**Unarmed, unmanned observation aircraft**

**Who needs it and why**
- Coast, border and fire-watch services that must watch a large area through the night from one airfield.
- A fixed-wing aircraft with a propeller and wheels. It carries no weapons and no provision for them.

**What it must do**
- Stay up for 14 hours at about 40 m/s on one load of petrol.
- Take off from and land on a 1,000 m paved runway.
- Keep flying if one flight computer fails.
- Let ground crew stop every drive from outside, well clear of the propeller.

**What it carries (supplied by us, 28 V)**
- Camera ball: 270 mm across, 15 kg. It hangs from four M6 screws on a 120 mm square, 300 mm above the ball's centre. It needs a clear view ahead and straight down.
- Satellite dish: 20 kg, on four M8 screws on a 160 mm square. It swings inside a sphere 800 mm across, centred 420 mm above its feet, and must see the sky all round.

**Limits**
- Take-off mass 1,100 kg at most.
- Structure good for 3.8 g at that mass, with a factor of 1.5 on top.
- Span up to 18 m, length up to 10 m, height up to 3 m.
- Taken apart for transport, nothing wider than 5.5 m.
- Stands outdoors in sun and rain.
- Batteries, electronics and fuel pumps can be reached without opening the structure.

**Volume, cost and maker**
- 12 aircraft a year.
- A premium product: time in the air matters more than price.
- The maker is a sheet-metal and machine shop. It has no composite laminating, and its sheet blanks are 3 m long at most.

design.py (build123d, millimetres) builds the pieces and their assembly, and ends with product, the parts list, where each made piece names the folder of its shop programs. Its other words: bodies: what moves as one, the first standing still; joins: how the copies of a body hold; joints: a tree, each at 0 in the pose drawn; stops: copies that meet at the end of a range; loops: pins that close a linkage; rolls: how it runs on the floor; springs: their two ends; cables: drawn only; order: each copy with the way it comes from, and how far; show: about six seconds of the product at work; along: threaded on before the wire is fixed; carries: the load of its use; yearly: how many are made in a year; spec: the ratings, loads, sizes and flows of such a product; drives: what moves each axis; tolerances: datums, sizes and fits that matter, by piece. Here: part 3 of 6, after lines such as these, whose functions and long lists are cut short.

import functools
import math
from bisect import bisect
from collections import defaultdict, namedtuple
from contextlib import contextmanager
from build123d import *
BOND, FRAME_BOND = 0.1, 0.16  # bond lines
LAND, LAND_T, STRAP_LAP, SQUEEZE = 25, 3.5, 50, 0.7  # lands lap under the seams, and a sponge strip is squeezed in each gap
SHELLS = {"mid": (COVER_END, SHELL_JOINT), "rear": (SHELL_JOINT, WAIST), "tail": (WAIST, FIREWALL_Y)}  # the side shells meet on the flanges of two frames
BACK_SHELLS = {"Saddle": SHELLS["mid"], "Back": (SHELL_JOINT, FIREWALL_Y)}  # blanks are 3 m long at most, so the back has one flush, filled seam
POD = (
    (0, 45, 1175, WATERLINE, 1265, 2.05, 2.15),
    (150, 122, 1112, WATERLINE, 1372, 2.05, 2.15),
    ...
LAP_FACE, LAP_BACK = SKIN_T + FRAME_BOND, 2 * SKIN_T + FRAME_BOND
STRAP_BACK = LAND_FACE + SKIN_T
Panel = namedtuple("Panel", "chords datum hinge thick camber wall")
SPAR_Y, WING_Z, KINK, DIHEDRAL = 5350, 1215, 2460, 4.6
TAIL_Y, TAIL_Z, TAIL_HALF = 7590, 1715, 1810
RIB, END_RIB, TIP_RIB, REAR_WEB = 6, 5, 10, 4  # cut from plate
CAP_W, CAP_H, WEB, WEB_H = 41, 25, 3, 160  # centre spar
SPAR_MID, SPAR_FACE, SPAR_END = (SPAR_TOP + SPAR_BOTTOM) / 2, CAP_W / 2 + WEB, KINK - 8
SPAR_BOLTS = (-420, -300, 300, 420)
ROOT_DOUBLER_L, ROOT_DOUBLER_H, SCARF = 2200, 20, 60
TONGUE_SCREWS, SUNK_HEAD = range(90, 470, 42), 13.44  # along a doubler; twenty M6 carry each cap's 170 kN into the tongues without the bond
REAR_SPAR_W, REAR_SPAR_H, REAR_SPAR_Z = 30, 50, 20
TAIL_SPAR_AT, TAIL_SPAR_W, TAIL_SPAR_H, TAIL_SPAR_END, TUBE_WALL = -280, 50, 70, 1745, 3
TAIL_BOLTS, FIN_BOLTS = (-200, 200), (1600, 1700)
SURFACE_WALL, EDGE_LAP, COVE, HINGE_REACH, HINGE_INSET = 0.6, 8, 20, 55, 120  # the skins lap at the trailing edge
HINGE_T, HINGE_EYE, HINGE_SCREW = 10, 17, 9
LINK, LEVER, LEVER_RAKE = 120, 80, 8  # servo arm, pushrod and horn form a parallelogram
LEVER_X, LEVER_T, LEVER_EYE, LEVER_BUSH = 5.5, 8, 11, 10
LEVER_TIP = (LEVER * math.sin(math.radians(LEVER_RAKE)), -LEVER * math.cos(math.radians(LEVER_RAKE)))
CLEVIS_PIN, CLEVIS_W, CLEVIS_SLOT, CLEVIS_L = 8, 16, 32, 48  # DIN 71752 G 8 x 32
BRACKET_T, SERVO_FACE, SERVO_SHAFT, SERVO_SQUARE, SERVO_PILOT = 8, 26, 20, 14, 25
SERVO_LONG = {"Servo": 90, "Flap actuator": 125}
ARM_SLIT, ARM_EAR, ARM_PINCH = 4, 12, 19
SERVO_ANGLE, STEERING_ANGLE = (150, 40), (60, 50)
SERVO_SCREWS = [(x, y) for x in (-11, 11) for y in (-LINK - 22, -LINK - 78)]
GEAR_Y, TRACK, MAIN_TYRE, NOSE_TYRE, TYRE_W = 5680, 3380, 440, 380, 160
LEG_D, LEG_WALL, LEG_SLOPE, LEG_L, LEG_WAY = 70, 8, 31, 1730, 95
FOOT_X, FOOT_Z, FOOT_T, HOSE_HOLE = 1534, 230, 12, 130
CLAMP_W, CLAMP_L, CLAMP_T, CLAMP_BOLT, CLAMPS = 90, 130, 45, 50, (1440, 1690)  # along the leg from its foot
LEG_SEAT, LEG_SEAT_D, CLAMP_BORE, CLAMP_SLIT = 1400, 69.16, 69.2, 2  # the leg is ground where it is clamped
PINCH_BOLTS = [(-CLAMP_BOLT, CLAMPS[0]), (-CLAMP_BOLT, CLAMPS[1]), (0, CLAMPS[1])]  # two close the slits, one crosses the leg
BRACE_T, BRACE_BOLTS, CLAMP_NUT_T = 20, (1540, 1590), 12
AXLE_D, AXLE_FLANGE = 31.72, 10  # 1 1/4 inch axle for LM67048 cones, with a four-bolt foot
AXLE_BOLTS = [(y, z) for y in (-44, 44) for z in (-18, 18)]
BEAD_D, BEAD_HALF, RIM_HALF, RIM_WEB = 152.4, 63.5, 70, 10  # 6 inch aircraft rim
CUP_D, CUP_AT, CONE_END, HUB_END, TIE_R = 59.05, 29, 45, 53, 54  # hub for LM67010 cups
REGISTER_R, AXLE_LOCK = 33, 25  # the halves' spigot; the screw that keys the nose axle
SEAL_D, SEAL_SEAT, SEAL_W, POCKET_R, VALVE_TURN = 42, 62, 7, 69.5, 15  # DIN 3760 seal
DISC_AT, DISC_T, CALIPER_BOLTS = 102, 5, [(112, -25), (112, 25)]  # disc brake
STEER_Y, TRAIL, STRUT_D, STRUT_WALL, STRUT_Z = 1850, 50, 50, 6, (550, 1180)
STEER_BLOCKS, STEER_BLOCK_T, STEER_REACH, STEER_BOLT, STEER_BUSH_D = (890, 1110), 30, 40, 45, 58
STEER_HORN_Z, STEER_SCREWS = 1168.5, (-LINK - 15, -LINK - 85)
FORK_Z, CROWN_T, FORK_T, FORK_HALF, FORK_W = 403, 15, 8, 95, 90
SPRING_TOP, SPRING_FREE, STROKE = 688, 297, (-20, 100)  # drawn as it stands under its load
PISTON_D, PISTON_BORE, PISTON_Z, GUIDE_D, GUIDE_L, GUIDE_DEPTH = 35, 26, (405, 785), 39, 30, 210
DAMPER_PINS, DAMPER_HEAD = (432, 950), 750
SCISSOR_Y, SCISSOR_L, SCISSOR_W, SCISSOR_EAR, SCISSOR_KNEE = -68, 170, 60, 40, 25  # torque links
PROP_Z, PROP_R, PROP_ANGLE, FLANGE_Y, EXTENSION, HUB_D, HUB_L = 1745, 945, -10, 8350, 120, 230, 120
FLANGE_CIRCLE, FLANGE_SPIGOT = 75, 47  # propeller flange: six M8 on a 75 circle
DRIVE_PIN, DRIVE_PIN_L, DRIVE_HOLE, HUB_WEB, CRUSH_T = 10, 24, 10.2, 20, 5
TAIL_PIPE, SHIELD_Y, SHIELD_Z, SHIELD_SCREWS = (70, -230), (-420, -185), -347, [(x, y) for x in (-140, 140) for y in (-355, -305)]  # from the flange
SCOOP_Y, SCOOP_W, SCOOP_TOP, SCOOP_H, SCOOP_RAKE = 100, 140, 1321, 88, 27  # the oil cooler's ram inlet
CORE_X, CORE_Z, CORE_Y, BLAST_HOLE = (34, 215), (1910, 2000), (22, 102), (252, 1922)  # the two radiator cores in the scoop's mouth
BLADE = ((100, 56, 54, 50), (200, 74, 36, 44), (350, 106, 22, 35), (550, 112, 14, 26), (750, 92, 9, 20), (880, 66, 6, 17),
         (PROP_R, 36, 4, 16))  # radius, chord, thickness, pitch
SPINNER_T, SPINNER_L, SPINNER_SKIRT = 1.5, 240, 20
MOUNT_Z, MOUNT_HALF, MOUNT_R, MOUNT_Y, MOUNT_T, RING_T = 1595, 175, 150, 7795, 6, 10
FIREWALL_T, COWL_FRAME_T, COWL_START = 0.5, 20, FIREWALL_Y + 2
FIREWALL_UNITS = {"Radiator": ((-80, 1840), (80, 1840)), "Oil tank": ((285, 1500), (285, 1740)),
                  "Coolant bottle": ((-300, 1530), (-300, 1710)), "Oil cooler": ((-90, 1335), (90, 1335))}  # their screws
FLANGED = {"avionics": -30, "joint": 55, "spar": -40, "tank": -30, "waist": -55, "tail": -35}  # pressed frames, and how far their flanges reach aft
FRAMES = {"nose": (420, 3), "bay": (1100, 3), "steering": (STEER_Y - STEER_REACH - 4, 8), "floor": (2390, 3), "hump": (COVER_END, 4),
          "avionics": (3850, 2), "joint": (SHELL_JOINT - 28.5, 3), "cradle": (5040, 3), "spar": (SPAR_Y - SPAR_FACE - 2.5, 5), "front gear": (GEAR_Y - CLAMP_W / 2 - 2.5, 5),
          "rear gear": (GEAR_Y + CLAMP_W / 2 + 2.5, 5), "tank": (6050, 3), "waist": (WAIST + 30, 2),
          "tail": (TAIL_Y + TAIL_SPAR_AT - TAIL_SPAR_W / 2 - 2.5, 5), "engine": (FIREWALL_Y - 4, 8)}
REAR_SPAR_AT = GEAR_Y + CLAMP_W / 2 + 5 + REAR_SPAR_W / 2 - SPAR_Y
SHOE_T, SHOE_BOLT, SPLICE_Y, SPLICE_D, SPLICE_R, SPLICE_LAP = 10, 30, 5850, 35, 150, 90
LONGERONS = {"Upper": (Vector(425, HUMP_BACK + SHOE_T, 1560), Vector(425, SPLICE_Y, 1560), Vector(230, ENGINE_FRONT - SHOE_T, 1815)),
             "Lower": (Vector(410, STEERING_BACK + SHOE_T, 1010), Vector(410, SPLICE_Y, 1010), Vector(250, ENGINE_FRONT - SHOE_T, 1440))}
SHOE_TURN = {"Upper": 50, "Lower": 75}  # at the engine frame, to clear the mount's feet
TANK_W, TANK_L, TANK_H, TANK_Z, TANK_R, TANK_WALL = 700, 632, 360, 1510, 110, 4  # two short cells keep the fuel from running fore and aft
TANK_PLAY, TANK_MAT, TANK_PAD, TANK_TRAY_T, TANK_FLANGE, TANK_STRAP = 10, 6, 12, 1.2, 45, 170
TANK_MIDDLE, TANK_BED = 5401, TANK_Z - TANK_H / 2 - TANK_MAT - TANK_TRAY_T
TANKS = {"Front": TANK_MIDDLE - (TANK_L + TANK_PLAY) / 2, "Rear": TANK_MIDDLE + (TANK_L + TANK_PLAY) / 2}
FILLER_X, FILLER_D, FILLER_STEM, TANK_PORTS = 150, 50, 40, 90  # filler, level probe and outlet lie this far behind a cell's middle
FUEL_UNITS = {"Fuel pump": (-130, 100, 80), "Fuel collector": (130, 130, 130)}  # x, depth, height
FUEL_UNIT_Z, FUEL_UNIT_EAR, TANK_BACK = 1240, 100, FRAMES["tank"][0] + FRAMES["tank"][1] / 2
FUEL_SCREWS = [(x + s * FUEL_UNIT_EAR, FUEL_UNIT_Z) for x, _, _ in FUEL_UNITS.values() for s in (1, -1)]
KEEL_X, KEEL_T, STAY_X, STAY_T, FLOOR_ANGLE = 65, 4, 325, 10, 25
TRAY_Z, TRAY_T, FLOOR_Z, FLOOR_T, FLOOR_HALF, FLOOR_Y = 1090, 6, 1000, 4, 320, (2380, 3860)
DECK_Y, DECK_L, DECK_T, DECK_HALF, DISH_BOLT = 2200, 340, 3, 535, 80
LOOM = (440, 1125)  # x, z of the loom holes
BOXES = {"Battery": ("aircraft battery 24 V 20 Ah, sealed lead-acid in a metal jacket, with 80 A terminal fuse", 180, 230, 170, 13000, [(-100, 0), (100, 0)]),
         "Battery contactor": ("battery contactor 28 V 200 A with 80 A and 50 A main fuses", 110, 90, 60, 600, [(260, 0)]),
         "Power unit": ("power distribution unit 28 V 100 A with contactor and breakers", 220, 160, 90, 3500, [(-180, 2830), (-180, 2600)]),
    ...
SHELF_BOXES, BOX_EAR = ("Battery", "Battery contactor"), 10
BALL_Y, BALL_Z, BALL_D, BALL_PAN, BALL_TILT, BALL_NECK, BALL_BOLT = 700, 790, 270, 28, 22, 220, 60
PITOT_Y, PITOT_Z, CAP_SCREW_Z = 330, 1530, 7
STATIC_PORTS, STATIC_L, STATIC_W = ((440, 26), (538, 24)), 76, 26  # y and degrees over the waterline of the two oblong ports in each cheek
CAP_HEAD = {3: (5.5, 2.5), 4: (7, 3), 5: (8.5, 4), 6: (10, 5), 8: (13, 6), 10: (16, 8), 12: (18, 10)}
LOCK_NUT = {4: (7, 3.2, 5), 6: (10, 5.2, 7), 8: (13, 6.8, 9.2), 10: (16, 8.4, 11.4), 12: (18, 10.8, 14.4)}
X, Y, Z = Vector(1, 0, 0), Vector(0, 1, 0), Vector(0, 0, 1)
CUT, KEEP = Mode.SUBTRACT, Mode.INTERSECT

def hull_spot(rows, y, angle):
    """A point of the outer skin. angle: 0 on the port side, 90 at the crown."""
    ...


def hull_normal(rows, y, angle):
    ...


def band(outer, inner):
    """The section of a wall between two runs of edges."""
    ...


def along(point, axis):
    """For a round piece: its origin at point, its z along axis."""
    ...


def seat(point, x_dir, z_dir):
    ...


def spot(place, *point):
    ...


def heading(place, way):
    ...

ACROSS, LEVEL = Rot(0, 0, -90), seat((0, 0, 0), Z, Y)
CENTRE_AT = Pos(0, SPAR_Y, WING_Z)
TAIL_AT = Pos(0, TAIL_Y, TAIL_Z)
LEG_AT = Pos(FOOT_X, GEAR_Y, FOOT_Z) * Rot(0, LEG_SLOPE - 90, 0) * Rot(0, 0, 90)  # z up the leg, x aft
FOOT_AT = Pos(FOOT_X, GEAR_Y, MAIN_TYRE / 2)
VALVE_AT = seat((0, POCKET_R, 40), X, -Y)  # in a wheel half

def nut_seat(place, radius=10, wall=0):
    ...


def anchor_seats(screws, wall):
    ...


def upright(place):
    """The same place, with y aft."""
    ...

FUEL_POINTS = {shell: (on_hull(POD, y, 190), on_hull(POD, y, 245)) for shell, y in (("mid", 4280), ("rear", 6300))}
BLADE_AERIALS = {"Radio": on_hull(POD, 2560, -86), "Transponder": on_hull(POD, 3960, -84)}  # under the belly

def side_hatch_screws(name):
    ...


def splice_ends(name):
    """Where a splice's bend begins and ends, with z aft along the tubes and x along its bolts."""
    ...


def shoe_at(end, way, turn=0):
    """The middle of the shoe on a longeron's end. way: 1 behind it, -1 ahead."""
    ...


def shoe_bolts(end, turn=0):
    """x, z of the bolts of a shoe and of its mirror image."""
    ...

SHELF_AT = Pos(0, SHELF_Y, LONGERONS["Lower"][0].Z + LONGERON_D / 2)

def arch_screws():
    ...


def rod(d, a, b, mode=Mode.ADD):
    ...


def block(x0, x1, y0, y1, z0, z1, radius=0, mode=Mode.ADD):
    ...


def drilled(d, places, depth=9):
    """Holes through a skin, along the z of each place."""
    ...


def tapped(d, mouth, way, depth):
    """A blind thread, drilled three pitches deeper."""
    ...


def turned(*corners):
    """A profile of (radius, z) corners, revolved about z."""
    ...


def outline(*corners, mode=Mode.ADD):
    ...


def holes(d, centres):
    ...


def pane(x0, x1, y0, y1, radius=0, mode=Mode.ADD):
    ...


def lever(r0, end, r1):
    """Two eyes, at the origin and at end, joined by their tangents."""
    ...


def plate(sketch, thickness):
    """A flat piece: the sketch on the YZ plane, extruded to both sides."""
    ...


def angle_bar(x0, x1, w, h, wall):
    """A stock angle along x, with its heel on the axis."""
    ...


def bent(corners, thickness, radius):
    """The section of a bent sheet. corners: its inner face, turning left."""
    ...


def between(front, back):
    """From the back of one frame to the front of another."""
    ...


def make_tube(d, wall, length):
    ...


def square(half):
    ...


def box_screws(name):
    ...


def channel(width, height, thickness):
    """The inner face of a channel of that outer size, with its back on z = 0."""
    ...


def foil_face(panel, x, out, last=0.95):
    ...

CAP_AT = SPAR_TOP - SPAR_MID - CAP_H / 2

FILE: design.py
def make_servo_arm():
    """Its hub is slit, and a screw pinches it onto the servo's square."""
    with BuildSketch() as side:
        lever(16, LEVER_TIP, LEVER_EYE)
        pane(-ARM_EAR, ARM_EAR, 0, ARM_PINCH + 6, 2)
        Rectangle(SERVO_SQUARE, SERVO_SQUARE, mode=CUT)
        pane(-ARM_SLIT / 2, ARM_SLIT / 2, 0, 2 * ARM_PINCH, mode=CUT)
        holes(LEVER_BUSH, [LEVER_TIP])
    with BuildPart() as arm:
        add(plate(side, LEVER_T))
        rod(4.3, (0, -ARM_EAR, ARM_PINCH), (0, 0, ARM_PINCH), CUT)
        rod(4, (0, 0, ARM_PINCH), (0, ARM_EAR, ARM_PINCH), CUT)
    return arm.part


def make_pushrod():
    half = LINK / 2 - CLEVIS_L
    end = [(7, half), (3.1, half), (3.1, half + 2), (4, half + 2), (4, half + 14.2), (3.2, half + 15), (0, half + 15)]
    with BuildPart() as pushrod:
        turned(*((r, -z) for r, z in end[::-1]), *end)
    return pushrod.part


SPAR_FRONT = -HINGE_REACH - REAR_WEB


def make_servo_bracket():
    """It shares the middle hinge's screws, so the pushrod's force stays between the two. y points forward."""
    with BuildPart() as bracket:
        angle_bar(-20, 20, *SERVO_ANGLE, BRACKET_T)
        drilled(5.5, [along((s * HINGE_SCREW, 0, SERVO_FACE), Y) for s in (1, -1)])
        drilled(4.5, [Pos(x, SPAR_FRONT - y) for x, y in SERVO_SCREWS])
        drilled(SERVO_PILOT, [Pos(0, SPAR_FRONT + LINK)])
    return bracket.part


def make_servo_case(unit):
    end = SERVO_FACE + SERVO_LONG[unit]
    with BuildPart() as case:
        block(-18, 18, -LINK - 90, -LINK + 20, SERVO_FACE, end, 3)
        rod(SERVO_PILOT - 0.1, (0, -LINK, SERVO_FACE - 3), (0, -LINK, SERVO_FACE))
        rod(16, (0, -LINK - 60, end), (0, -LINK - 60, end + 12))  # keyed socket
        rod(SERVO_SHAFT + 0.1, (0, -LINK, 0), (0, -LINK, SERVO_FACE + 30), CUT)
        for x, y in SERVO_SCREWS:
            rod(4, (x, y, SERVO_FACE), (x, y, SERVO_FACE + 10), CUT)
    return case.part


def make_servo_shaft():
    half = SERVO_SQUARE / 2  # the arm is drawn pinched onto it
    with BuildPart() as shaft:
        rod(SERVO_SHAFT, (0, 0, LEVER_X + LEVER_T), (0, 0, SERVO_FACE + 29.9))
        block(-half, half, -half, half, LEVER_X + 0.3, LEVER_X + LEVER_T)
        rod(6, (0, 0, LEVER_X), (0, 0, LEVER_X + 15), CUT)
    return shaft.part


def make_clevis():
    half, gap = CLEVIS_W / 2, LEVER_T / 2 + 0.15  # the slot is 8 B13
    with BuildPart() as fork:
        block(-half, half, -half, half, -10, CLEVIS_SLOT + 4)
        rod(14, (0, 0, CLEVIS_SLOT), (0, 0, CLEVIS_L))
        block(-gap, gap, -half, half, -10, CLEVIS_SLOT, mode=CUT)
        rod(CLEVIS_PIN, (-half, 0, 0), (half, 0, 0), CUT)
        rod(8, (0, 0, CLEVIS_SLOT), (0, 0, CLEVIS_L), CUT)
    return fork.part


# ======== Landing gear ========

def polar(radius, count, first=0):
    return [(radius * math.cos(a), radius * math.sin(a)) for a in (math.radians(first + 360 * k / count) for k in range(count))]


def make_main_leg():
    with BuildPart() as leg:
        add(Pos(0, 0, -40) * make_tube(LEG_D, LEG_WALL, LEG_L + 40))
        split(bisect_by=Plane(LEG_AT.inverse() * along((FOOT_X, 0, 0), -X)), keep=Keep.TOP)
        add(Pos(0, 0, LEG_SEAT) * make_tube(LEG_SEAT_D + 4, 2, LEG_L), mode=CUT)
        rod(12.5, (-40, 0, CLAMPS[1]), (40, 0, CLAMPS[1]), CUT)  # cross bolt
        rod(10, (0, 0, HOSE_HOLE), (0, 40, HOSE_HOLE), CUT)  # brake hose
    return leg.part


def clamp_block():
    with BuildPart() as blank:
        with BuildSketch():
            RectangleRounded(CLAMP_W, CLAMP_L, 5)
            holes(CLAMP_BORE, [(0, 0)])
        extrude(amount=CLAMP_T / 2, both=True)
        chamfer(blank.faces().sort_by(Axis.Z)[-1].inner_wires()[0].edges(), 1)
    return blank.part


def make_leg_clamp():
    with BuildPart() as clamp:
        add(clamp_block())
        block(-CLAMP_SLIT / 2, CLAMP_SLIT / 2, 0, CLAMP_L, -CLAMP_T, CLAMP_T, mode=CUT)
        drilled(12.5, [along((0, y, 0), X) for y in (-CLAMP_BOLT, 0, CLAMP_BOLT)], CLAMP_W)
    return clamp.part


def make_clamp_nut_plate():
    """It holds the threads of a leg's three bolts, which are worked from behind alone."""
    (y0, z0), _, (y1, z1) = PINCH_BOLTS
    with BuildSketch() as strip:
        pane(y0 - 13, y0 + 13, z0 - 14, z1 + 14, 8)
        pane(y0 - 13, y1 + 13, z1 - 14, z1 + 14, 8)
        holes(12, PINCH_BOLTS)
    return plate(strip, CLAMP_NUT_T)


def make_drag_brace():
    """A vee in the leg's plane: it takes the moment of braking and spin-up from both clamps to the spar frame. y points forward from the leg."""
    front, back = (GEAR_Y - y for y in between("spar", "front gear"))
    (low, high), middle = CLAMPS, sum(CLAMPS) / 2
    with BuildSketch() as vee:
        outline((back, low - 16), (back + 40, low - 16), (front, BRACE_BOLTS[0] - 16), (front, BRACE_BOLTS[1] + 16), (back + 40, high + 16), (back, high + 16))
        with BuildSketch(mode=Mode.PRIVATE) as window:
            outline((back + 18, low + 14), (back + 45, low + 14), (front - 40, middle - 25), (front - 40, middle + 25), (back + 45, high - 14), (back + 18, high - 14))
            fillet(window.vertices(), 12)
        add(window.sketch, mode=CUT)
    with BuildPart() as brace:
        add(plate(vee, BRACE_T))
        for y, way, stations in ((back, Y, CLAMPS), (front, -Y, BRACE_BOLTS)):
            for at in stations:
                tapped(12, (0, y, at), way, 24)
    return brace.part


def make_leg_foot():
    """Welded to the leg. It takes the axle's flange, and its ear the brake caliper."""
    with BuildSketch() as foot:
        lever(62, (105, 0), 42)
        holes(8, AXLE_BOLTS)
        holes(8.5, CALIPER_BOLTS)
        holes(25, [(0, 0)])
    return plate(foot, FOOT_T)


def axle_end(at):
    """Corners of an M30 x 1.5 end, with its relief."""
    return [(AXLE_D / 2, at - 1), (AXLE_D / 2 - 1, at), (13.8, at), (13.8, at + 3), (15, at + 3), (15, at + 21), (13.8, at + 22), (10, at + 22)]


def make_main_axle():
    """z = 0 in the middle of the wheel."""
    foot = FOOT_X + FOOT_T - TRACK / 2
    with BuildPart() as axle:
        turned((10, foot - 5), (12, foot - 5), (12.47, foot - 4.5), (12.47, foot), (58, foot), (58, foot + AXLE_FLANGE), (SEAL_D / 2 + 3, foot + AXLE_FLANGE),
               (SEAL_D / 2, foot + AXLE_FLANGE + 3), (SEAL_D / 2, -CONE_END - 1), (SEAL_D / 2 - 0.5, -CONE_END), (AXLE_D / 2, -CONE_END), *axle_end(HUB_END))
        drilled(8.5, [Pos(y, z, foot) for y, z in AXLE_BOLTS], 12)
    return axle.part


def make_nose_axle():
    cheek = FORK_HALF + FORK_T
    with BuildPart() as axle:
        turned((10, -cheek - 8), (31, -cheek - 8), (32, -cheek - 7), (32, -cheek), (AXLE_D / 2, -cheek), *axle_end(cheek - 4))
        drilled(6.6, [Pos(0, AXLE_LOCK, -cheek)])
    return axle.part


def wheel_pockets():
    with BuildSketch() as pockets:
        Circle(POCKET_R)
        Circle(38.5, mode=CUT)
        for angle in (30, 90, 150):
            Rectangle(150, 6, rotation=angle, mode=CUT)
        fillet(pockets.vertices(), 8)
    return pockets.sketch


def make_wheel_half(outer):
    """The outer half has the valve's hole, and the recess that the inner half's spigot centres in."""
    r = REGISTER_R if outer else REGISTER_R - 0.06
    register = [(25, 3.5), (r, 3.5), (r, 0.5), (r + 0.5, 0)] if outer else [(25, -3), (r - 0.5, -3), (r, -2.5), (r, 0)]
    with BuildPart() as half:
        turned(*register, (BEAD_D / 2 - 1, 0), (BEAD_D / 2, 1), (BEAD_D / 2, BEAD_HALF), (94, BEAD_HALF), (95, BEAD_HALF + 1), (95, RIM_HALF - 1), (94, RIM_HALF),
               (74, RIM_HALF), (70, RIM_HALF - 4), (70, HUB_END), (SEAL_SEAT / 2 + 0.6, HUB_END), (SEAL_SEAT / 2, HUB_END - 0.6), (SEAL_SEAT / 2, HUB_END - SEAL_W),
               (CUP_D / 2 + 0.5, HUB_END - SEAL_W), (CUP_D / 2, HUB_END - SEAL_W - 0.5), (CUP_D / 2, CUP_AT), (25, CUP_AT))
        extrude(Pos(0, 0, RIM_WEB) * wheel_pockets(), RIM_HALF, mode=CUT)
        drilled(8.5, [Pos(x, y) for x, y in polar(TIE_R, 6)], 12)
        if outer:
            drilled(10, [Rot(0, 0, VALVE_TURN) * VALVE_AT])
    return half.part


def make_tyre_valve():
    """z points to the axle, y out of the wheel."""
    with BuildPart() as valve:
        rod(10.4, (0, 0, -5), (0, 0, 12))
        rod(7.7, (0, 0, 7.5), (0, 26, 7.5))
    return valve.part


def make_tyre(d):
    r, bead, w = d / 2, BEAD_D / 2 - 1.6, TYRE_W / 2  # the tube's air clamps the bead to its seat; drawn solid and stretched on
    with BuildPart() as tyre:
        with BuildSketch(Plane.XZ):
            with BuildLine():
                Polyline((bead, 0), (bead, BEAD_HALF), (96, BEAD_HALF))
                ThreePointArc((96, BEAD_HALF), ((96 + r - 22) / 2, w), (r - 22, 58))
                ThreePointArc((r - 22, 58), (r - 6, 36), (r, 8))
                Line((r, 8), (r, 0))
                mirror(about=Plane.XZ)
            make_face()
            for z in (-36, -14, 14, 36):
                pane(r - 5 - abs(z) / 7, r + 1, z - 2.5, z + 2.5, mode=CUT)  # tread grooves
        revolve(axis=Axis.Z)
    return tyre.part


def make_sleeve(d, bore, length):
    with BuildPart() as sleeve:
        turned((bore / 2 + 0.4, 0), (d / 2 - 0.4, 0), (d / 2, 0.4), (d / 2, length - 0.4), (d / 2 - 0.4, length), (bore / 2 + 0.4, length), (bore / 2, length - 0.4), (bore / 2, 0.4))
    return sleeve.part


def make_bearing_cup():
    with BuildPart() as cup:
        turned((24, CUP_AT), (29.565, CUP_AT), (29.565, CUP_AT + 11.8), (27, CUP_AT + 11.8))
    return cup.part


def make_bearing_cone():
    with BuildPart() as cone:
        turned((15.875, CUP_AT), (23.96, CUP_AT), (26.96, CUP_AT + 11.8), (21, CUP_AT + 14), (21, CONE_END), (15.875, CONE_END))
    return cone.part


def make_brake_disc():
    with BuildSketch() as disc:
        Circle(110)
        holes(80, [(0, 0)])
        holes(8.5, polar(TIE_R, 6))
    return plate(disc, DISC_T)


def make_brake_caliper():
    """z = 0 on the leg's foot, y aft from the axle."""
    disc = TRACK / 2 - DISC_AT - FOOT_X - FOOT_T
    with BuildPart() as caliper:
        block(-38, 38, 84, 135, 0, disc + 9, 4)
        rod(224, (0, 0, disc - DISC_T - 0.4), (0, 0, disc + 0.4), CUT)
        for y, x in CALIPER_BOLTS:
            rod(8, (x, y, 0), (x, y, 18), CUT)
    return caliper.part


def make_axle_nut():
    with BuildPart() as nut:
        add(make_sleeve(45, 30, 12))
        with PolarLocations(22.5, 4):
            Box(4, 5, 30, mode=CUT)
    return nut.part


STEER_PIN_Z = STEER_HORN_Z - 12


def make_nose_strut():
    with BuildPart() as strut:
        add(make_tube(STRUT_D, STRUT_WALL, STRUT_Z[1] - STRUT_Z[0]))
        rod(GUIDE_D, (0, 0, 0), (0, 0, GUIDE_DEPTH), CUT)  # honed for the piston's two bushes
        drilled(8, [along((0, 0, z - STRUT_Z[0]), X) for z in (DAMPER_PINS[1], STEER_PIN_Z)], STRUT_D)
    return strut.part


def make_wiper():
    """z = 0 at the strut's mouth."""
    lip, grip = PISTON_D / 2, STRUT_D / 2 - 0.3
    with BuildPart() as wiper:
        turned((lip, -7), (lip + 2, -7), (27, -2), (27, 8), (grip, 8), (grip, 0), (lip + 1, 0), (lip, -4))
    return wiper.part


def make_damper_body():
    top = DAMPER_PINS[1]
    with BuildPart() as body:
        rod(PISTON_BORE - 1, (0, 0, DAMPER_HEAD - 50), (0, 0, top))
        rod(PISTON_D - 1, (0, 0, top - 15), (0, 0, top + 15))
        rod(12.1, (0, 0, DAMPER_HEAD - 50), (0, 0, DAMPER_HEAD), CUT)
        rod(20.1, (0, 0, DAMPER_HEAD + STROKE[0]), (0, 0, DAMPER_HEAD + 10 + STROKE[1]), CUT)
        drilled(8, [along((0, 0, top), X)], PISTON_D)
    return body.part


def make_damper_rod():
    foot = DAMPER_PINS[0]
    with BuildPart() as plunger:
        rod(PISTON_BORE - 1, (0, 0, foot - 12), (0, 0, foot + 12))
        rod(12, (0, 0, foot), (0, 0, DAMPER_HEAD))
        rod(20, (0, 0, DAMPER_HEAD), (0, 0, DAMPER_HEAD + 10))
        drilled(8, [along((0, 0, foot), X)], PISTON_D)
    return plunger.part


def eared(sketch):
    """A level plate of the nose leg, with the ear for a torque link."""
    with BuildSketch() as whole:
        pane(-SCISSOR_EAR / 2, SCISSOR_EAR / 2, SCISSOR_Y - 9, -30)
        add(sketch.sketch)
    with BuildPart() as piece:
        add(plate(whole, CROWN_T))
        drilled(8, [along((0, 0, SCISSOR_Y), Y)], SCISSOR_EAR)
    return piece.part


def make_spring_seat():
    with BuildSketch() as collar:
        Circle(42)
        holes(STRUT_D + 0.2, [(0, 0)])
    return eared(collar)


def make_torque_link():
    """Its fork hinges about y; its tip lies beside that of the other link."""
    half, gap, tip = SCISSOR_W / 2, SCISSOR_EAR / 2 + 0.1, SCISSOR_KNEE / 2
    with BuildSketch() as flat:
        outline((-half, -9), (half, -9), (half, 30), (tip, SCISSOR_L - 25), (tip, SCISSOR_L + 9), (0.1, SCISSOR_L + 9), (0.1, SCISSOR_L - 25), (-half, 30))
        pane(-gap, gap, -20, 16, 3, CUT)
        holes(22, [(1, 50)])
    with BuildPart() as link:
        add(plate(flat, CROWN_T))
        drilled(8, [along((0, 0, z), Y) for z in (0, SCISSOR_L)], SCISSOR_W)
    return link.part


def make_steering_collar():
    with BuildPart() as collar:
        add(make_sleeve(70, STRUT_D + 0.1, 24))
        drilled(8, [along((0, 0, 12), X)], 40)
    return collar.part


def make_nose_piston():
    with BuildPart() as piston:
        add(make_tube(PISTON_D, (PISTON_D - PISTON_BORE) / 2, PISTON_Z[1] - PISTON_Z[0]))
        drilled(8, [along((0, 0, DAMPER_PINS[0] - PISTON_Z[0]), X)], PISTON_D)
    return piston.part


def make_fork_crown():
    with BuildSketch() as crown:
        RectangleRounded(2 * (FORK_HALF + FORK_T + 5), FORK_W + 10, 4)
        holes(PISTON_D + 0.2, [(0, 0)])
    return eared(crown)


def make_fork_cheek():
    """z = 0 under the crown."""
    axle = NOSE_TYRE / 2 - FORK_Z
    with BuildSketch() as cheek:
        outline((-FORK_W / 2, 0), (-FORK_W / 2, -60), (TRAIL - 30, axle - 34), (TRAIL + 36, axle - 34), (FORK_W / 2, -60), (FORK_W / 2, 0))
        fillet(cheek.vertices().group_by(Axis.Y)[0], 22)
        holes(32, [(TRAIL, axle)])
        holes(6, [(TRAIL, axle + AXLE_LOCK)])
    return plate(cheek, FORK_T)


def make_steering_block():
    with BuildPart() as housing:
        with BuildSketch() as top:
            Circle(38)
            pane(-38, 38, -STEER_REACH, 0)
            pane(-58, 58, -STEER_REACH, -14)
            fillet([v for v in top.vertices() if abs(v.Y + 14) < 0.1], 8)
            holes(STEER_BUSH_D, [(0, 0)])
        extrude(amount=STEER_BLOCK_T)
        chamfer(housing.faces().sort_by(Axis.Z)[-1].inner_wires()[0].edges(), 1)
        for s in (1, -1):
            tapped(8, (s * STEER_BOLT, -STEER_REACH, STEER_BLOCK_T / 2), Y, 17)
    return housing.part


def make_steering_bush():
    r, bore = STEER_BUSH_D / 2 + 0.04, STRUT_D / 2 + 0.15
    with BuildPart() as bush:
        turned((bore + 0.5, -4), (36, -4), (36, 0), (r, 0), (r, 27), (r - 0.5, 28), (bore + 0.5, 28), (bore, 27.5), (bore, -3.5))
    return bush.part

def make_steering_bracket():
    """x runs across the pod, to starboard from the strut; y points aft from the frame."""
    with BuildPart() as bracket:
        angle_bar(-LINK - 97, -LINK + 23, *STEERING_ANGLE, BRACKET_T)
        drilled(5.5, [along((x, 0, SERVO_FACE + 12), Y) for x in STEER_SCREWS])
        drilled(4.5, [Pos(y, STEER_REACH + x) for x, y in SERVO_SCREWS])
        drilled(SERVO_PILOT, [Pos(-LINK, STEER_REACH)])
    return bracket.part


# ======== Engine installation ========

ISOLATORS = polar(MOUNT_R, 4, 45)
DRIVE_PINS = polar(FLANGE_CIRCLE / 2, 3, 30)


def make_mount_foot():
    with BuildSketch() as foot:
        Circle(47)
        holes(11, [(0, 0)])
    return plate(foot, MOUNT_T)


def make_mount_ring():
    with BuildSketch() as hoop:
        Circle(MOUNT_R + 25)
        Circle(MOUNT_R - 22, mode=CUT)
        holes(11, ISOLATORS)
    return plate(hoop, RING_T)


def make_engine():
    """The origin is the middle of the propeller flange's face."""
    back, low = MOUNT_Y - FLANGE_Y, MOUNT_Z - PROP_Z
    with BuildPart() as engine:
        block(-95, 95, -490, -180, -195, 10, 25)  # crankcase
        block(-70, 70, -190, -60, -140, 65, 35)  # reduction gear
        rod(84, (0, -70, 0), (0, -30, 0))
        rod(170, (0, -530, -95), (0, -480, -95))  # ignition housing
        rod(110, (135, -190, 45), (135, -70, 45))  # alternator
        block(40, 130, -160, -100, 10, 50)
        for s in (1, -1):
            for y in (-410 + 12 * s, -275 + 12 * s):
                rod(96, (80 * s, y, -85), (210 * s, y, -85))
                for x in range(110, 200, 22):
                    rod(122, (x * s, y, -85), ((x + 6) * s, y, -85))  # cooling fins
                block(205 * s, 288 * s, y - 60, y + 60, -145, -25, 14)  # head
                rod(32, (240 * s, y, -35), (130 * s, -340, 62))  # intake pipe
                rod(32, (240 * s, y, -135), (130 * s, y / 4 - 245, -262))  # exhaust pipe
        block(-175, 175, -390, -290, 35, 115, 20)  # air box
        rod(120, (-185, -330, -275), (185, -330, -275))  # silencer
        rod(115, (20, -230, -235), (120, -230, -235))  # turbocharger
        rod(42, (*TAIL_PIPE, -235), (*TAIL_PIPE, -500))  # the tail pipe blows down, through the cowl's floor
        for x, y in SHIELD_SCREWS:
            rod(16, (x, y, SHIELD_Z), (x, y, SHIELD_Z + 30))
            rod(6, (x, y, SHIELD_Z), (x, y, SHIELD_Z + 14), CUT)
        for x, z in ISOLATORS:
            rod(44, (x, back, low + z), (x, back + 45, low + z))  # rubber isolator
            rod(24, (x, back + 36, low + z), (x / 2, -465, -95 + z / 2))
            rod(10, (x, back, low + z), (x, back + 22, low + z), CUT)
        rod(40.1, (0, -110, 0), (0, 0, 0), CUT)
    return engine.part


def make_engine_shaft():
    with BuildPart() as shaft:
        turned((0, -109.9), (20, -109.9), (20, -16), (60, -16), (60, 0), (FLANGE_SPIGOT / 2 - 0.02, 0), (FLANGE_SPIGOT / 2 - 0.02, 8), (0, 8))
        drilled(8, [Pos(x, y, -8) for x, y in polar(FLANGE_CIRCLE / 2, 6)])
        drilled(DRIVE_HOLE, [Pos(x, y, -8) for x, y in DRIVE_PINS])
    return shaft.part


SHIELD_SECTION = channel(410, 70, FIREWALL_T)


def make_heat_shield():
    """It hangs under the silencer and turbocharger, with air between it and the cowl. x points aft from the propeller flange."""
    with BuildPart() as shield:
        extrude(Plane.YZ.offset(SHIELD_Y[0]) * bent(SHIELD_SECTION, FIREWALL_T, 1), SHIELD_Y[1] - SHIELD_Y[0], dir=X)
        drilled(6.6, [Pos(y, -x) for x, y in SHIELD_SCREWS])
        drilled(50, [Pos(TAIL_PIPE[1], -TAIL_PIPE[0])])
    return shield.part


SCOOP_SCREWS = [along((s * SCOOP_W / 2, y, -9), X * s) for s in (1, -1) for y in (-45, 45)]


def make_oil_scoop():
    """A square tube under the oil cooler, whose raked mouth faces the airstream below the cowl."""
    with BuildPart() as scoop:
        with BuildSketch():
            Rectangle(SCOOP_W, SCOOP_W)
            Rectangle(SCOOP_W - 4, SCOOP_W - 4, mode=CUT)
        extrude(amount=-2 * SCOOP_H)
        split(bisect_by=Plane(Pos(0, 0, -SCOOP_H) * Rot(-SCOOP_RAKE, 0, 0)))
        drilled(4.5, SCOOP_SCREWS)
    return scoop.part


def make_hub_extension():
    r = FLANGE_SPIGOT / 2
    with BuildPart() as spool:
        turned((r + 0.6, 0), (49, 0), (50, 1), (50, EXTENSION - 1), (49, EXTENSION), (r - 0.02, EXTENSION), (r - 0.02, EXTENSION + 7), (r - 1, EXTENSION + 8),
               (12.5, EXTENSION + 8), (12.5, 10), (r, 10), (r, 0.6))
        drilled(8.5, [Pos(x, y) for x, y in polar(FLANGE_CIRCLE / 2, 6)], EXTENSION + 1)
        drilled(DRIVE_PIN, [Pos(x, y, z) for x, y in DRIVE_PINS for z in (0, EXTENSION)], DRIVE_PIN_L / 2)
        for z, way in ((DRIVE_PIN_L / 2, Z), (EXTENSION - DRIVE_PIN_L / 2, -Z)):
            add([Solid.make_cone(DRIVE_PIN / 2 - 0.1, 0, 2.9, Plane(along((x, y, z), way))) for x, y in DRIVE_PINS], mode=CUT)  # the drill's point
    return spool.part


def make_crush_plate():
    with BuildSketch() as disc:
        Circle(49)
        holes(40, [(0, 0)])
        holes(8.5, polar(FLANGE_CIRCLE / 2, 6))
    return plate(disc, CRUSH_T)


def make_propeller():
    foil = Panel(((0, 1), (1, 1)), 0.4, 0, 0, 0.03, 0)

    def section(radius, chord, thick, pitch):
        with BuildSketch() as shape:
            foil_face(foil._replace(chords=((0, chord), (1, chord)), thick=thick / chord), 0, 0, last=0.96)
        return Pos(radius, 0, HUB_L / 2) * Rot(-pitch, 0, 0) * Rot(0, 0, 180) * (Plane.YZ * Rot(180, 0, 0) * shape.face())
    blade = Solid.make_loft([section(*row).outer_wire() for row in BLADE])
    with BuildPart() as propeller:
        turned((0, 10), (FLANGE_SPIGOT / 2, 10), (FLANGE_SPIGOT / 2, 0), (HUB_D / 2 - 10, 0), (HUB_D / 2, 10), (HUB_D / 2, HUB_L), (50, HUB_L), (50, HUB_WEB), (0, HUB_WEB))
        add([Rot(0, 0, 120 * k) * blade for k in range(3)])
        drilled(8.5, [Pos(x, y) for x, y in polar(FLANGE_CIRCLE / 2, 6)], 30)
        drilled(DRIVE_HOLE, [Pos(x, y) for x, y in DRIVE_PINS], DRIVE_PIN_L / 2 + 1)
        drilled(6, [Pos(x, y, HUB_L) for x, y in polar(80, 3, 60)], 14)
    return propeller.part


SPINNER_R = HUB_D / 2 - SPINNER_T
SPINNER_SCREWS = [along((x * HUB_D / 2, y * HUB_D / 2, 12), (x, y, 0)) for x, y in polar(1, 6, 30)]


def make_spinner_plate():
    with BuildPart() as disc:
        turned((55, 0), (SPINNER_R - 0.1, 0), (SPINNER_R - 0.1, SPINNER_SKIRT - 2), (SPINNER_R - 1.1, SPINNER_SKIRT - 1), (SPINNER_R - 8, SPINNER_SKIRT - 1), (SPINNER_R - 8, 5), (55, 5))
        drilled(6.6, [Pos(x, y) for x, y in polar(80, 3, 60)])
        drilled(4, SPINNER_SCREWS, 12)
    return disc.part


def spinner_line(out):
    """Skirt, ogive and rounded tip as (radius, z), out beyond the inside."""
    tip, rise = 35, SPINNER_L - SPINNER_SKIRT - 35
    big = (rise ** 2 + SPINNER_R ** 2 - tip ** 2) / (2 * (SPINNER_R - tip))
    turn = math.degrees(math.atan2(rise, big - SPINNER_R))
    return [Edge.make_line((SPINNER_R + out, 0.5), (SPINNER_R + out, SPINNER_SKIRT)),
            Edge.make_circle(big + out, Plane(origin=(SPINNER_R - big, SPINNER_SKIRT)), 0, turn),
            Edge.make_circle(tip + out, Plane(origin=(0, SPINNER_SKIRT + rise)), turn, 85)]


def make_spinner():
    with BuildPart() as spinner:
        revolve(Plane.XZ * Face(band(spinner_line(SPINNER_T), spinner_line(0))), Axis.Z)
        drilled(4.5, SPINNER_SCREWS)
    return spinner.part


def make_firewall_unit(name):
    """A cooler or tank on two feet. y = 0 on the firewall."""
    (x0, z0), (x1, z1) = FIREWALL_UNITS[name]
    with BuildPart() as unit:
        block(x0 - 14, x1 + 14, 0, 3, z0 - 14, z1 + 14)
        if name == "Radiator":
            block(-60, 60, 0, 90, z0 - 14, z0 + 14)
            block(-60, 60, 50, 90, z0, CORE_Z[0] + 7)  # the tank that joins the cores
            for s in (1, -1):
                block(s * CORE_X[0], s * CORE_X[1], *CORE_Y, *CORE_Z, 6)
        elif name == "Oil cooler":
            half = SCOOP_W / 2
            block(-50, 50, 0, SCOOP_Y, z0 - 10, z0 + 14)
            block(-half, half, SCOOP_Y - half, SCOOP_Y + half, SCOOP_TOP, z0 + 45)  # the air rises through the core
            block(2.1 - half, half - 2.1, SCOOP_Y + 2.1 - half, SCOOP_Y + half - 2.1, SCOOP_TOP - 18, SCOOP_TOP)
            drilled(4, [Pos(0, SCOOP_Y, SCOOP_TOP) * screw for screw in SCOOP_SCREWS], 10)
        else:
            d = 130 if name == "Oil tank" else 80
            block(x0 - 14, x0 + 14, 0, 40, z0 + 40, z1 - 40)
            rod(d, (x0, 25 + d / 2, z0 + 15), (x0, 25 + d / 2, z1 - 15))
        drilled(6.6, [along((x, 0, z), Y) for x, z in FIREWALL_UNITS[name]], 4)
    return unit.part


def make_fuel_unit(name):
    """y = 0 on the tank frame."""
    _, deep, high = FUEL_UNITS[name]
    with BuildPart() as unit:
        block(-FUEL_UNIT_EAR - 15, FUEL_UNIT_EAR + 15, 0, 4, -30, 30)
        block(22 - FUEL_UNIT_EAR, FUEL_UNIT_EAR - 22, 0, deep, -high / 2, high / 2, 12)
        drilled(9, [along((s * FUEL_UNIT_EAR, 0, 0), Y) for s in (1, -1)])
    return unit.part


def make_fitting(head, high, d, length, bore=0):
    """A small round fitting: its head stands on z = 0, its stem goes down."""
    with BuildPart() as fitting:
        turned((bore / 2, -length), (d / 2, -length), (d / 2, 0), (head / 2, 0), (head / 2, high / 2), (head / 2 - min(high / 2, head / 5), high), (bore / 2, high))
    return fitting.part


def make_grommet(hole, bore, panel):
    """Its flange stands on z = 0; its lip snaps behind the panel."""
    r, back = hole / 2, -panel - 0.05
    with BuildPart() as grommet:
        turned((bore / 2, back - 3), (r - 1, back - 3), (r + 0.7, back), (r, back), (r, 0), (r + 3, 0), (r + 2, 2), (bore / 2, 2))
    return grommet.part



def make_box(name):
    _, w, length, h, _, _ = BOXES[name]
    with BuildPart() as box:
        block(-w / 2, w / 2, -length / 2, length / 2, 0, h, 4)
        block(-w / 2, w / 2, -length / 2 - 2 * BOX_EAR, length / 2 + 2 * BOX_EAR, 0, 4)
        drilled(5.5, [Pos(0, s * (length / 2 + BOX_EAR)) for s in (1, -1)])
        block(12 - w / 2, w / 2 - 12, -12, 12, h, h + 12)  # keyed sockets
    return box.part


def make_blade_aerial(high):
    with BuildSketch() as blade:
        outline((-35, 2), (35, 2), (45, high), (15, high))
    with BuildPart() as aerial:
        block(-14, 14, -45, 45, 0.1, 5)
        add(plate(blade, 8))
        rod(12, (0, 0, -14), (0, 0, 1))
    return aerial.part


def make_satellite_antenna():
    with BuildPart() as dish:
        with BuildSketch(Plane.XZ):
            outline((0, -30), (70, -30), (80, -2), (200, 25), (340, 85), (340, 91), (200, 32), (80, 6), (14, 0), (14, 180), (45, 195), (45, 200), (0, 200))
        revolve(axis=Axis.Z)
    with BuildPart() as antenna:
        turned((0, 0), (135, 0), (135, 60), (60, 90), (50, 400), (0, 400))
        add(Pos(0, -45, 420) * Rot(40, 0, 0) * dish.part)
        drilled(8, [Pos(x, y) for x, y in square(DISH_BOLT)], 18)
    return antenna.part


BALL_BASE = TRAY_Z - BALL_Z
BALL_YOKE = BALL_D / 2 + 12


def make_camera_base():
    with BuildPart() as base:
        turned((40.1, BALL_YOKE + 0.5), (BALL_NECK / 2, BALL_YOKE + 0.5), (BALL_NECK / 2, BALL_BASE), (0, BALL_BASE), (0, BALL_YOKE + 40.1), (40.1, BALL_YOKE + 40.1))
        drilled(6, [Pos(x, y, BALL_BASE) for x, y in square(BALL_BOLT)], 15)
    return base.part


def make_camera_yoke():
    with BuildPart() as yoke:
        Sphere(BALL_D / 2)
        turned((0, 20), (BALL_D / 2 - 3, 20), (BALL_NECK / 2, BALL_YOKE), (40, BALL_YOKE), (40, BALL_YOKE + 40), (0, BALL_YOKE + 40))
        rod(BALL_D + 4, (-86, 0, 0), (86, 0, 0), CUT)
        block(-86, 86, -200, 200, -200, 115, mode=CUT)
        rod(40.1, (-105.1, 0, 0), (105.1, 0, 0), CUT)
    return yoke.part


def make_camera_ball():
    with BuildPart() as ball:
        Sphere(BALL_D / 2, rotation=(0, 90, 0))
        block(-85, 85, -116, 200, -200, 200, mode=KEEP)
        rod(40, (-105, 0, 0), (105, 0, 0))
    return ball.part


def make_disc(d, length):
    with BuildPart() as disc:
        rod(d, (0, 0, 0), (0, 0, length))
    return disc.part


PITOT_FOOT = hull_spot(POD, PITOT_Y, 90)
PITOT_TIP = Vector(0, -30, PITOT_Z)


def make_pitot_tube():
    normal, tip = hull_normal(POD, PITOT_Y, 90), PITOT_TIP - PITOT_FOOT
    knee = normal * (tip.Z / normal.Z)
    with BuildPart() as pitot:
        rod(36, normal * 0.1, normal * 4)
        rod(12, normal * -14, knee)
        rod(18, knee + Y * 14, knee - Y * 90)
        rod(14, knee, tip)
    return pitot.part


def make_static_port():
    with BuildPart() as port:
        with BuildSketch():
            SlotOverall(STATIC_L, STATIC_W, rotation=90)
        extrude(amount=3)
        chamfer(port.edges().group_by(Axis.Z)[-1], 1.5)
        rod(12, (0, 0, -14), (0, 0, 0))
        rod(2, (0, 0, -14), (0, 0, 3), CUT)
    return port.part


def make_pitot_cover():
    """The sock and streamer that guard the tube on the ground."""
    with BuildPart() as cover:
        rod(34, (0, -8, 0), (0, 90, 0))
        with BuildSketch(Plane.XZ.offset(6)):
            outline((-10, 0), (22, -310), (54, -306), (22, -6))
        extrude(amount=1.5)
        rod(13.6, (0, 0, 0), (0, 90, 0), CUT)
    return cover.part


# ======== Standard parts ========

def hexagon(across, z):
    with BuildSketch(Plane.XY.offset(z)) as shape:
        RegularPolygon(across / 2, 6, major_radius=False)
    return shape.sketch


def make_cap_screw(d, length):
    head, key = CAP_HEAD[d]
    with BuildPart() as screw:
        turned((0, -length), (d / 2, -length), (d / 2, 0), (head / 2, 0), (head / 2, d), (0, d))
        extrude(hexagon(key, d / 2), d, mode=CUT)
    return screw.part


def make_dome_screw(d, length, head, high):
    with BuildPart() as screw:
        turned((0, -length), (d / 2, -length), (d / 2, 0), (head / 2, 0), (head / 2, high / 5), (head / 2.6, high * 0.7), (head / 4.5, high), (0, high))
        extrude(hexagon(2.5, high / 3), high, mode=CUT)
    return screw.part


def make_sunk_screw(d, length):
    with BuildPart() as screw:
        turned((0, -length), (d / 2, -length), (d / 2, (d - SUNK_HEAD) / 2), (SUNK_HEAD / 2, 0), (0, 0))
        extrude(hexagon(4, -2.5), 2.5, mode=CUT)
    return screw.part


def make_shoulder_screw(d, length, thread, thread_length, head, high):
    with BuildPart() as screw:
        r = d / 2 - 0.015
        turned((0, -length - thread_length), (thread / 2, -length - thread_length), (thread / 2, -length), (r, -length), (r, 0), (head / 2, 0), (head / 2, high), (0, high))
        extrude(hexagon(d / 2, high / 3), high, mode=CUT)
    return screw.part


def make_set_screw(d, length):
    with BuildPart() as screw:
        rod(d, (0, 0, -length), (0, 0, 0))
        extrude(hexagon(d / 2, -3), 3, mode=CUT)
    return screw.part


def make_insert(d, length):
    with BuildPart() as insert:
        turned((d / 2, -length), (d / 2 + 0.5, -length), (d / 2 + 0.5, 0), (d / 2, 0))
    return insert.part


def make_thin_nut(d):
    with BuildPart() as nut:
        extrude(hexagon(LOCK_NUT[d][0], 0), d / 2)
        rod(d, (0, 0, 0), (0, 0, d), CUT)
    return nut.part


def make_lock_nut(d):
    across, high, total = LOCK_NUT[d]
    with BuildPart() as nut:
        extrude(hexagon(across, 0), high)
        rod(0.9 * across, (0, 0, high), (0, 0, total))
        rod(d, (0, 0, 0), (0, 0, total), CUT)
    return nut.part


# ======== Layout: where each copy sits, what holds it, and the order of assembly ========

places, bodies = defaultdict(list), defaultdict(list, airframe=[])
joins, joints, loops, drives, cables, benches = [], [], [], [], [], [[]]


class Site:
    """A frame of work on the port side, or with side = -1 its mirror image. Shared pieces are symmetric about their YZ plane."""

    def __init__(self, frame=Location(), side=1):
        self.frame, self.side, self.hand = frame, side, "Port" if side > 0 else "Starboard"

    def at(self, place):
        return Site(self.frame * place, self.side)

    def flip(self, v):
        return [v.X * self.side, v.Y, v.Z]

    def point(self, *point):
        return self.flip(spot(self.frame, *point))

    def way(self, way):
        return self.flip(heading(self.frame, way))

    def move(self, way, travel, path=None):
        return {"path": [self.way(v) for v in path]} if path else {"from": [round(v, 6) for v in self.way(way)], "travel": travel}

    def put(self, piece, *spots, way=None, travel=60, path=None, body="airframe", **held):
        """One step. The copies come from way (their own z if it is left out); held names the joins: glue=[copies]."""
        names = []
        for place in spots or [Location()]:
            here = self.at(place)
            places[piece].append(seat(here.point(0, 0, 0), here.way(X * self.side), here.way(Z)))
            names.append(f"{piece}-{len(places[piece])}")
            move = here.move(Z, travel) if way is None and not path else self.move(way, travel, path)
            if len(names) > 1 and move.items() <= benches[-1][-1].items():
                benches[-1][-1]["put"].append(names[-1])
            else:
                benches[-1].append({"put": [names[-1]], **move})
        bodies[body] += names
        joins.extend([name, other, kind] for kind, others in held.items() for name in names for other in others)
        return names

    @contextmanager
    def aside(self, name, way=None, travel=0, path=None):
        """What is put within is built on a bench first, and comes as one."""
        benches.append([])
        yield
        steps = benches.pop()
        benches[-1] += [{"group": name, "steps": steps}, {"put": ["@" + name], **self.move(way, travel, path)}]

    def hinge(self, name, on, at, axis, **more):
        """A hinge for the body of that name. Mirrored hinges turn alike."""
        joints.append({"name": name, "type": "hinge", "on": on, "moves": name, "at": self.point(*at), "axis": self.way(axis * self.side), **more})


def as_one_unit(count):
    """The last steps bring the parts of one bought unit."""
    for _ in range(count - 1):
        part = benches[-1].pop()
        benches[-1][-1]["put"] += part["put"]


POD_SITE = Site()
SIDES = (POD_SITE, Site(side=-1))
put = POD_SITE.put
UP_AND_OUT = Vector(0.5, 0, 1).normalized()
BUTT_STRAPS = ["Lower butt strap-1", "Upper butt strap-1"]


def frame_at(name):
    return Location() if name in FLANGED else Pos(0, FRAMES[name][0], 0) * ACROSS


def build_centre_spar():
    site, faces = POD_SITE.at(CENTRE_AT * Pos(0, 0, SPAR_MID)), (Location(), Rot(0, 180, 0))
    front = site.put("Centre spar web", Pos(0, WEB / 2 - SPAR_FACE, 0))
    inside = site.put("Spar sleeve", *(along((x, -CAP_W / 2, 0), Y) for x in SPAR_BOLTS), glue=front)
    for face in faces:
        cap = site.put("Centre spar cap", face * Pos(0, 0, CAP_AT), way=Y, glue=front)
        inside += cap + site.put("Root doubler", face * Pos(0, 0, CAP_AT - (CAP_H + ROOT_DOUBLER_H) / 2), way=Y, glue=front + cap)
    return front, site.put("Centre spar web", Pos(0, SPAR_FACE - WEB / 2, 0), way=Y, glue=inside)


def build_gear_bay(f):
    legs = [side.at(LEG_AT) for side in SIDES]
    for leg in legs:
        leg.put("Drag brace", seat((0, CLAMP_BOLT, 0), Y, Z), way=X)
        leg.put("Screw M12x25", *(along((FRAMES["spar"][0] - 2.5 - GEAR_Y, CLAMP_BOLT, at), -X) for at in BRACE_BOLTS))
    f["front gear"] = put("Front gear frame", frame_at("front gear"), way=Y)
    for leg in legs:
        leg.put("Clamp nut plate", Pos(-CLAMP_W / 2 - 5 - CLAMP_NUT_T / 2, 0, 0), way=-X, glue=f["front gear"])
        leg.put("Leg clamp", *(Pos(0, 0, at) * Rot(180, 0, 0) for at in CLAMPS), way=X)
    f["rear gear"] = put("Rear gear frame", frame_at("rear gear"), way=Y)
    for leg in legs:
        leg.put("Screw M12x120", *(along((CLAMP_W / 2 + 5, CLAMP_BOLT, at), X) for at in CLAMPS), travel=140)
    for name, s in (("front gear", -1), ("rear gear", 1)):
        put("Loom grommet", *(along((x, FRAMES[name][0] + 2.5 * s, LOOM[1]), Y * s) for x in (LOOM[0], -LOOM[0])), snap=f[name])
    put("Centre rear spar", CENTRE_AT * Pos(0, REAR_SPAR_AT, REAR_SPAR_Z), way=Y, glue=f["rear gear"])


def fit_fuel_cells(f):
    """Each is strapped onto a mat between pads, clear of the frames, so that it can swell."""
    tray = put("Tank tray", Pos(0, TANK_MIDDLE, TANK_BED) * Rot(0, 0, 90), way=Y, travel=1100, glue=[frame for frame, in f.values()])
    pads = (between("joint", "tank")[0] + TANK_PAD / 2, between("joint", "tank")[1] - TANK_PAD / 2)
    for y, s, pad in zip(TANKS.values(), (-1, 1), pads):
        put("Tank mat", Pos(0, y, TANK_BED + TANK_TRAY_T + TANK_MAT / 2) * LEVEL, way=Y * s, travel=700, glue=tray)
        cell = put("Fuel tank", Pos(0, y, TANK_Z), way=Y * s, travel=700)
        put("Tank pad", Pos(0, pad, 0) * ACROSS, way=Y * s, glue=tray)
        if s < 0:
            put("Tank pad", Pos(0, TANK_MIDDLE, 0) * ACROSS, way=Y, travel=700, glue=tray)
        put("Tank strap", *(Pos(0, y + dy, 0) * ACROSS for dy in (-TANK_STRAP, TANK_STRAP)), way=Z, tie=cell + tray)
        benches[-1][-1] = {"put": benches[-1][-1]["put"], "in_place": "tied"}
        put("Tank outlet", along((0, y + TANK_PORTS, TANK_Z - TANK_H / 2), -Z), weld=cell)  # spin-welded, as are the probe's boss and the filler valve
        put("Filler valve", Pos(FILLER_X, y + TANK_PORTS, TANK_Z + TANK_H / 2), weld=cell)
        put("Level probe", Pos(-FILLER_X, y + TANK_PORTS, TANK_Z + TANK_H / 2), travel=400, weld=cell)
    return tray


def crossed(f, a, b):
    """The frames between two points."""
    return [f[name][0] for name in f if a.Y < FRAMES[name][0] < b.Y]


def thread_front_longerons(f, name):
    front, knee, _ = LONGERONS[name]
    for side in SIDES:
        with side.aside(f"{side.hand} {name.lower()} front longeron", -Y, knee.Y - front.Y):
            tube = side.put(f"{name} front longeron", splice_ends(name)[0], glue=crossed(f, front, knee))
            side.put("Longeron shoe", shoe_at(front, -1), way=-Y, weld=tube)
        side.put(f"{name} splice", splice_ends(name)[0], travel=120, glue=tube)


def thread_rear_longerons(f, name):
    _, knee, end = LONGERONS[name]
    for k, side in enumerate(SIDES, 1):
        with side.aside(f"{side.hand} {name.lower()} rear longeron", (end - knee).normalized(), 1800):
            tube = side.put(f"{name} rear longeron", splice_ends(name)[1], glue=[f"{name} splice-{k}", *crossed(f, knee, end)])
            side.put("Longeron shoe", shoe_at(end, 1, SHOE_TURN[name]), way=Y, weld=tube)
        bolts = [place * Pos(0, 0, s * SPLICE_LAP * 2 / 3) for place, s in zip(splice_ends(name), (-1, 1))]
        side.put("Screw M6x45", *(bolt * along(X * SPLICE_D / 2, X) for bolt in bolts))
        side.put("Lock nut M6", *(bolt * along(X * -SPLICE_D / 2, -X) for bolt in bolts), travel=20)


def build_skeleton():
    """Frames, longerons, fuel cells and spars, in the pod's jig. Gives the frames' copies."""
    f = {"spar": put("Spar frame", frame_at("spar"), way=-Y)}
    put("Screw M12x70", *(along((x, FRAMES["spar"][0] - 2.5, WING_Z + SPAR_MID), -Y) for x in SPAR_BOLTS), travel=100)
    put("Lock nut M12", *(along((x, SPAR_Y + SPAR_FACE, WING_Z + SPAR_MID), Y) for x in SPAR_BOLTS))
    build_gear_bay(f)
    f["cradle"] = put("Cradle frame", frame_at("cradle"), way=-Y)
    tray = fit_fuel_cells(f)
    f["joint"] = put("Joint frame", frame_at("joint"), way=-Y, glue=tray)
    f["avionics"] = put("Avionics frame", frame_at("avionics"), way=-Y)
    thread_front_longerons(f, "Upper")
    for name in ("hump", "floor"):
        f[name] = put(f"{name.capitalize()} frame", frame_at(name), way=-Y)
    thread_front_longerons(f, "Lower")
    put("Lower butt strap", way=-Z, travel=400, glue=f["hump"])
    strap = put("Upper butt strap", travel=800, glue=f["hump"])
    put("Anchor nut M4", *anchor_seats(arch_screws(), STRAP_BACK - BOND), travel=10, glue=strap)
    f["tank"] = put("Tank frame", frame_at("tank"), way=Y, glue=tray)
    for name in ("waist", "tail"):
        f[name] = put(f"{name.capitalize()} frame", frame_at(name), way=Y)
    for name in LONGERONS:
        thread_rear_longerons(f, name)
    f["engine"] = put("Engine frame", frame_at("engine"), way=Y)
    shelf = POD_SITE.at(SHELF_AT)
    with shelf.aside("battery shelf", heading(Rot(0, -5, 0), X), 900):
        sheet = shelf.put("Battery shelf", glue=["Lower front longeron-1", "Lower front longeron-2"])
        shelf.put("Clinch nut M5", *(along((x, y, 0), -Z) for name in SHELF_BOXES for x, y in box_screws(name)), press=sheet)
    for name, (x, _, _) in FUEL_UNITS.items():
        put(name, Pos(x, TANK_BACK, FUEL_UNIT_Z), way=Y, travel=30)
    put("Screw M8x20", *(along((x, TANK_BACK + 4, z), Y) for x, z in FUEL_SCREWS))
    put("Lock nut M8", *(along((x, TANK_BACK - 3, z), -Y) for x, z in FUEL_SCREWS))
    return f


def close_back(f):
    """The back is lowered onto the frames, and the tail spar is threaded through it."""
    stays = [side.put("Tail stay", Pos(STAY_X, 0, 0), way=X, travel=150, glue=f["tail"] + f["engine"])[0] for side in SIDES]
    for name, (front, back) in BACK_SHELLS.items():
        frames = [f[k][0] for k in f if front - STRAP_LAP < FRAMES[k][0] < back and k not in ("hump", "cradle")]
        put(f"{name} shell", travel=500, glue=frames + BUTT_STRAPS[1:] * (name == "Saddle"))
    put("Tail spar", TAIL_AT * Pos(0, TAIL_SPAR_AT, 0), way=X, travel=2300, glue=stays)
    put("Screw M8x20", *(along((x, FRAMES["tail"][0] + 2.5 + TUBE_WALL, TAIL_Z), Y) for x in TAIL_BOLTS), travel=80)
    put("Lock nut M8", *(along((x, FRAMES["tail"][0] - 2.5, TAIL_Z), -Y) for x in TAIL_BOLTS))


def fit_aerial(name):
    put(f"{name} aerial", upright(BLADE_AERIALS[name]))
    put("Thin nut M12", nut_seat(BLADE_AERIALS[name]))


def bond_shells(f, shell, *hatches):
    front, back = SHELLS[shell]
    held = [piece for name in f if front - STRAP_LAP < FRAMES[name][0] < back + STRAP_LAP for piece in (BUTT_STRAPS if name == "hump" else f[name])]
    held.append("Saddle shell-1" if shell == "mid" else "Back shell-1")
    with POD_SITE.aside(f"port {shell} shell", X, KINK + 60):
        port = put(f"Port {shell} shell", glue=held)
        for hatch in hatches:
            land = put(f"{hatch} hatch land", way=-X, glue=port)
            put("Anchor nut M4", *anchor_seats(side_hatch_screws(hatch), LAP_BACK), glue=land)
            put(f"{hatch} hatch seal", way=X, glue=land)
        if shell == "mid":
            fit_aerial("Transponder")
    with POD_SITE.aside(f"starboard {shell} shell", -X, KINK + 60):
        put(f"Starboard {shell} shell", glue=held + port)
        for place, (fitting, nut, radius) in zip(FUEL_POINTS.get(shell, ()), (("Refuel coupling", "Ring nut M22", 14), ("Vent outlet", "Thin nut M12", 10))):
            put(fitting, place * Pos(0, 0, BOND))
            put(nut, nut_seat(place, radius))


def main_hub(side):
    return side.at(seat((TRACK / 2, GEAR_Y, MAIN_TYRE / 2), Y, X))


def fit_main_leg(side):
    """Its two pinch bolts and its cross bolt come through the service hatch."""
    leg, foot = side.at(LEG_AT), side.at(FOOT_AT)
    with leg.aside(f"{side.hand} leg", -Z, 600):
        tube = leg.put("Main leg")
        foot.put("Leg foot", Pos(FOOT_T / 2, 0, 0), way=X, weld=tube)  # TIG, before hardening
        main_hub(side).put("Main axle")
        foot.put("Screw M8x20", *(along((FOOT_T + AXLE_FLANGE, y, z), X) for y, z in AXLE_BOLTS), travel=230)
    joins.extend([f"Leg clamp-{k + 2 * SIDES.index(side)}", *tube, "clamp"] for k in (1, 2))
    for bolt in PINCH_BOLTS:
        head = Vector(leg.point(CLAMP_W / 2 + 5, *bolt))
        put("Screw M12x120", along(head, Y), path=[Y * 446, Vector(260 - head.X, 0, 1130 - head.Z), Y * 19, Z * 270, Y * 150, X * 400])


def bolt_shoe(side, end, screw, head, nut):
    """Through a frame and the shoes on it, from y = head to y = nut."""
    bolts = shoe_bolts(end)[::2]
    side.put(screw, *(along((x, head, z), -Y) for x, z in bolts))
    side.put("Lock nut M8", *(along((x, nut, z), Y) for x, z in bolts), travel=30)
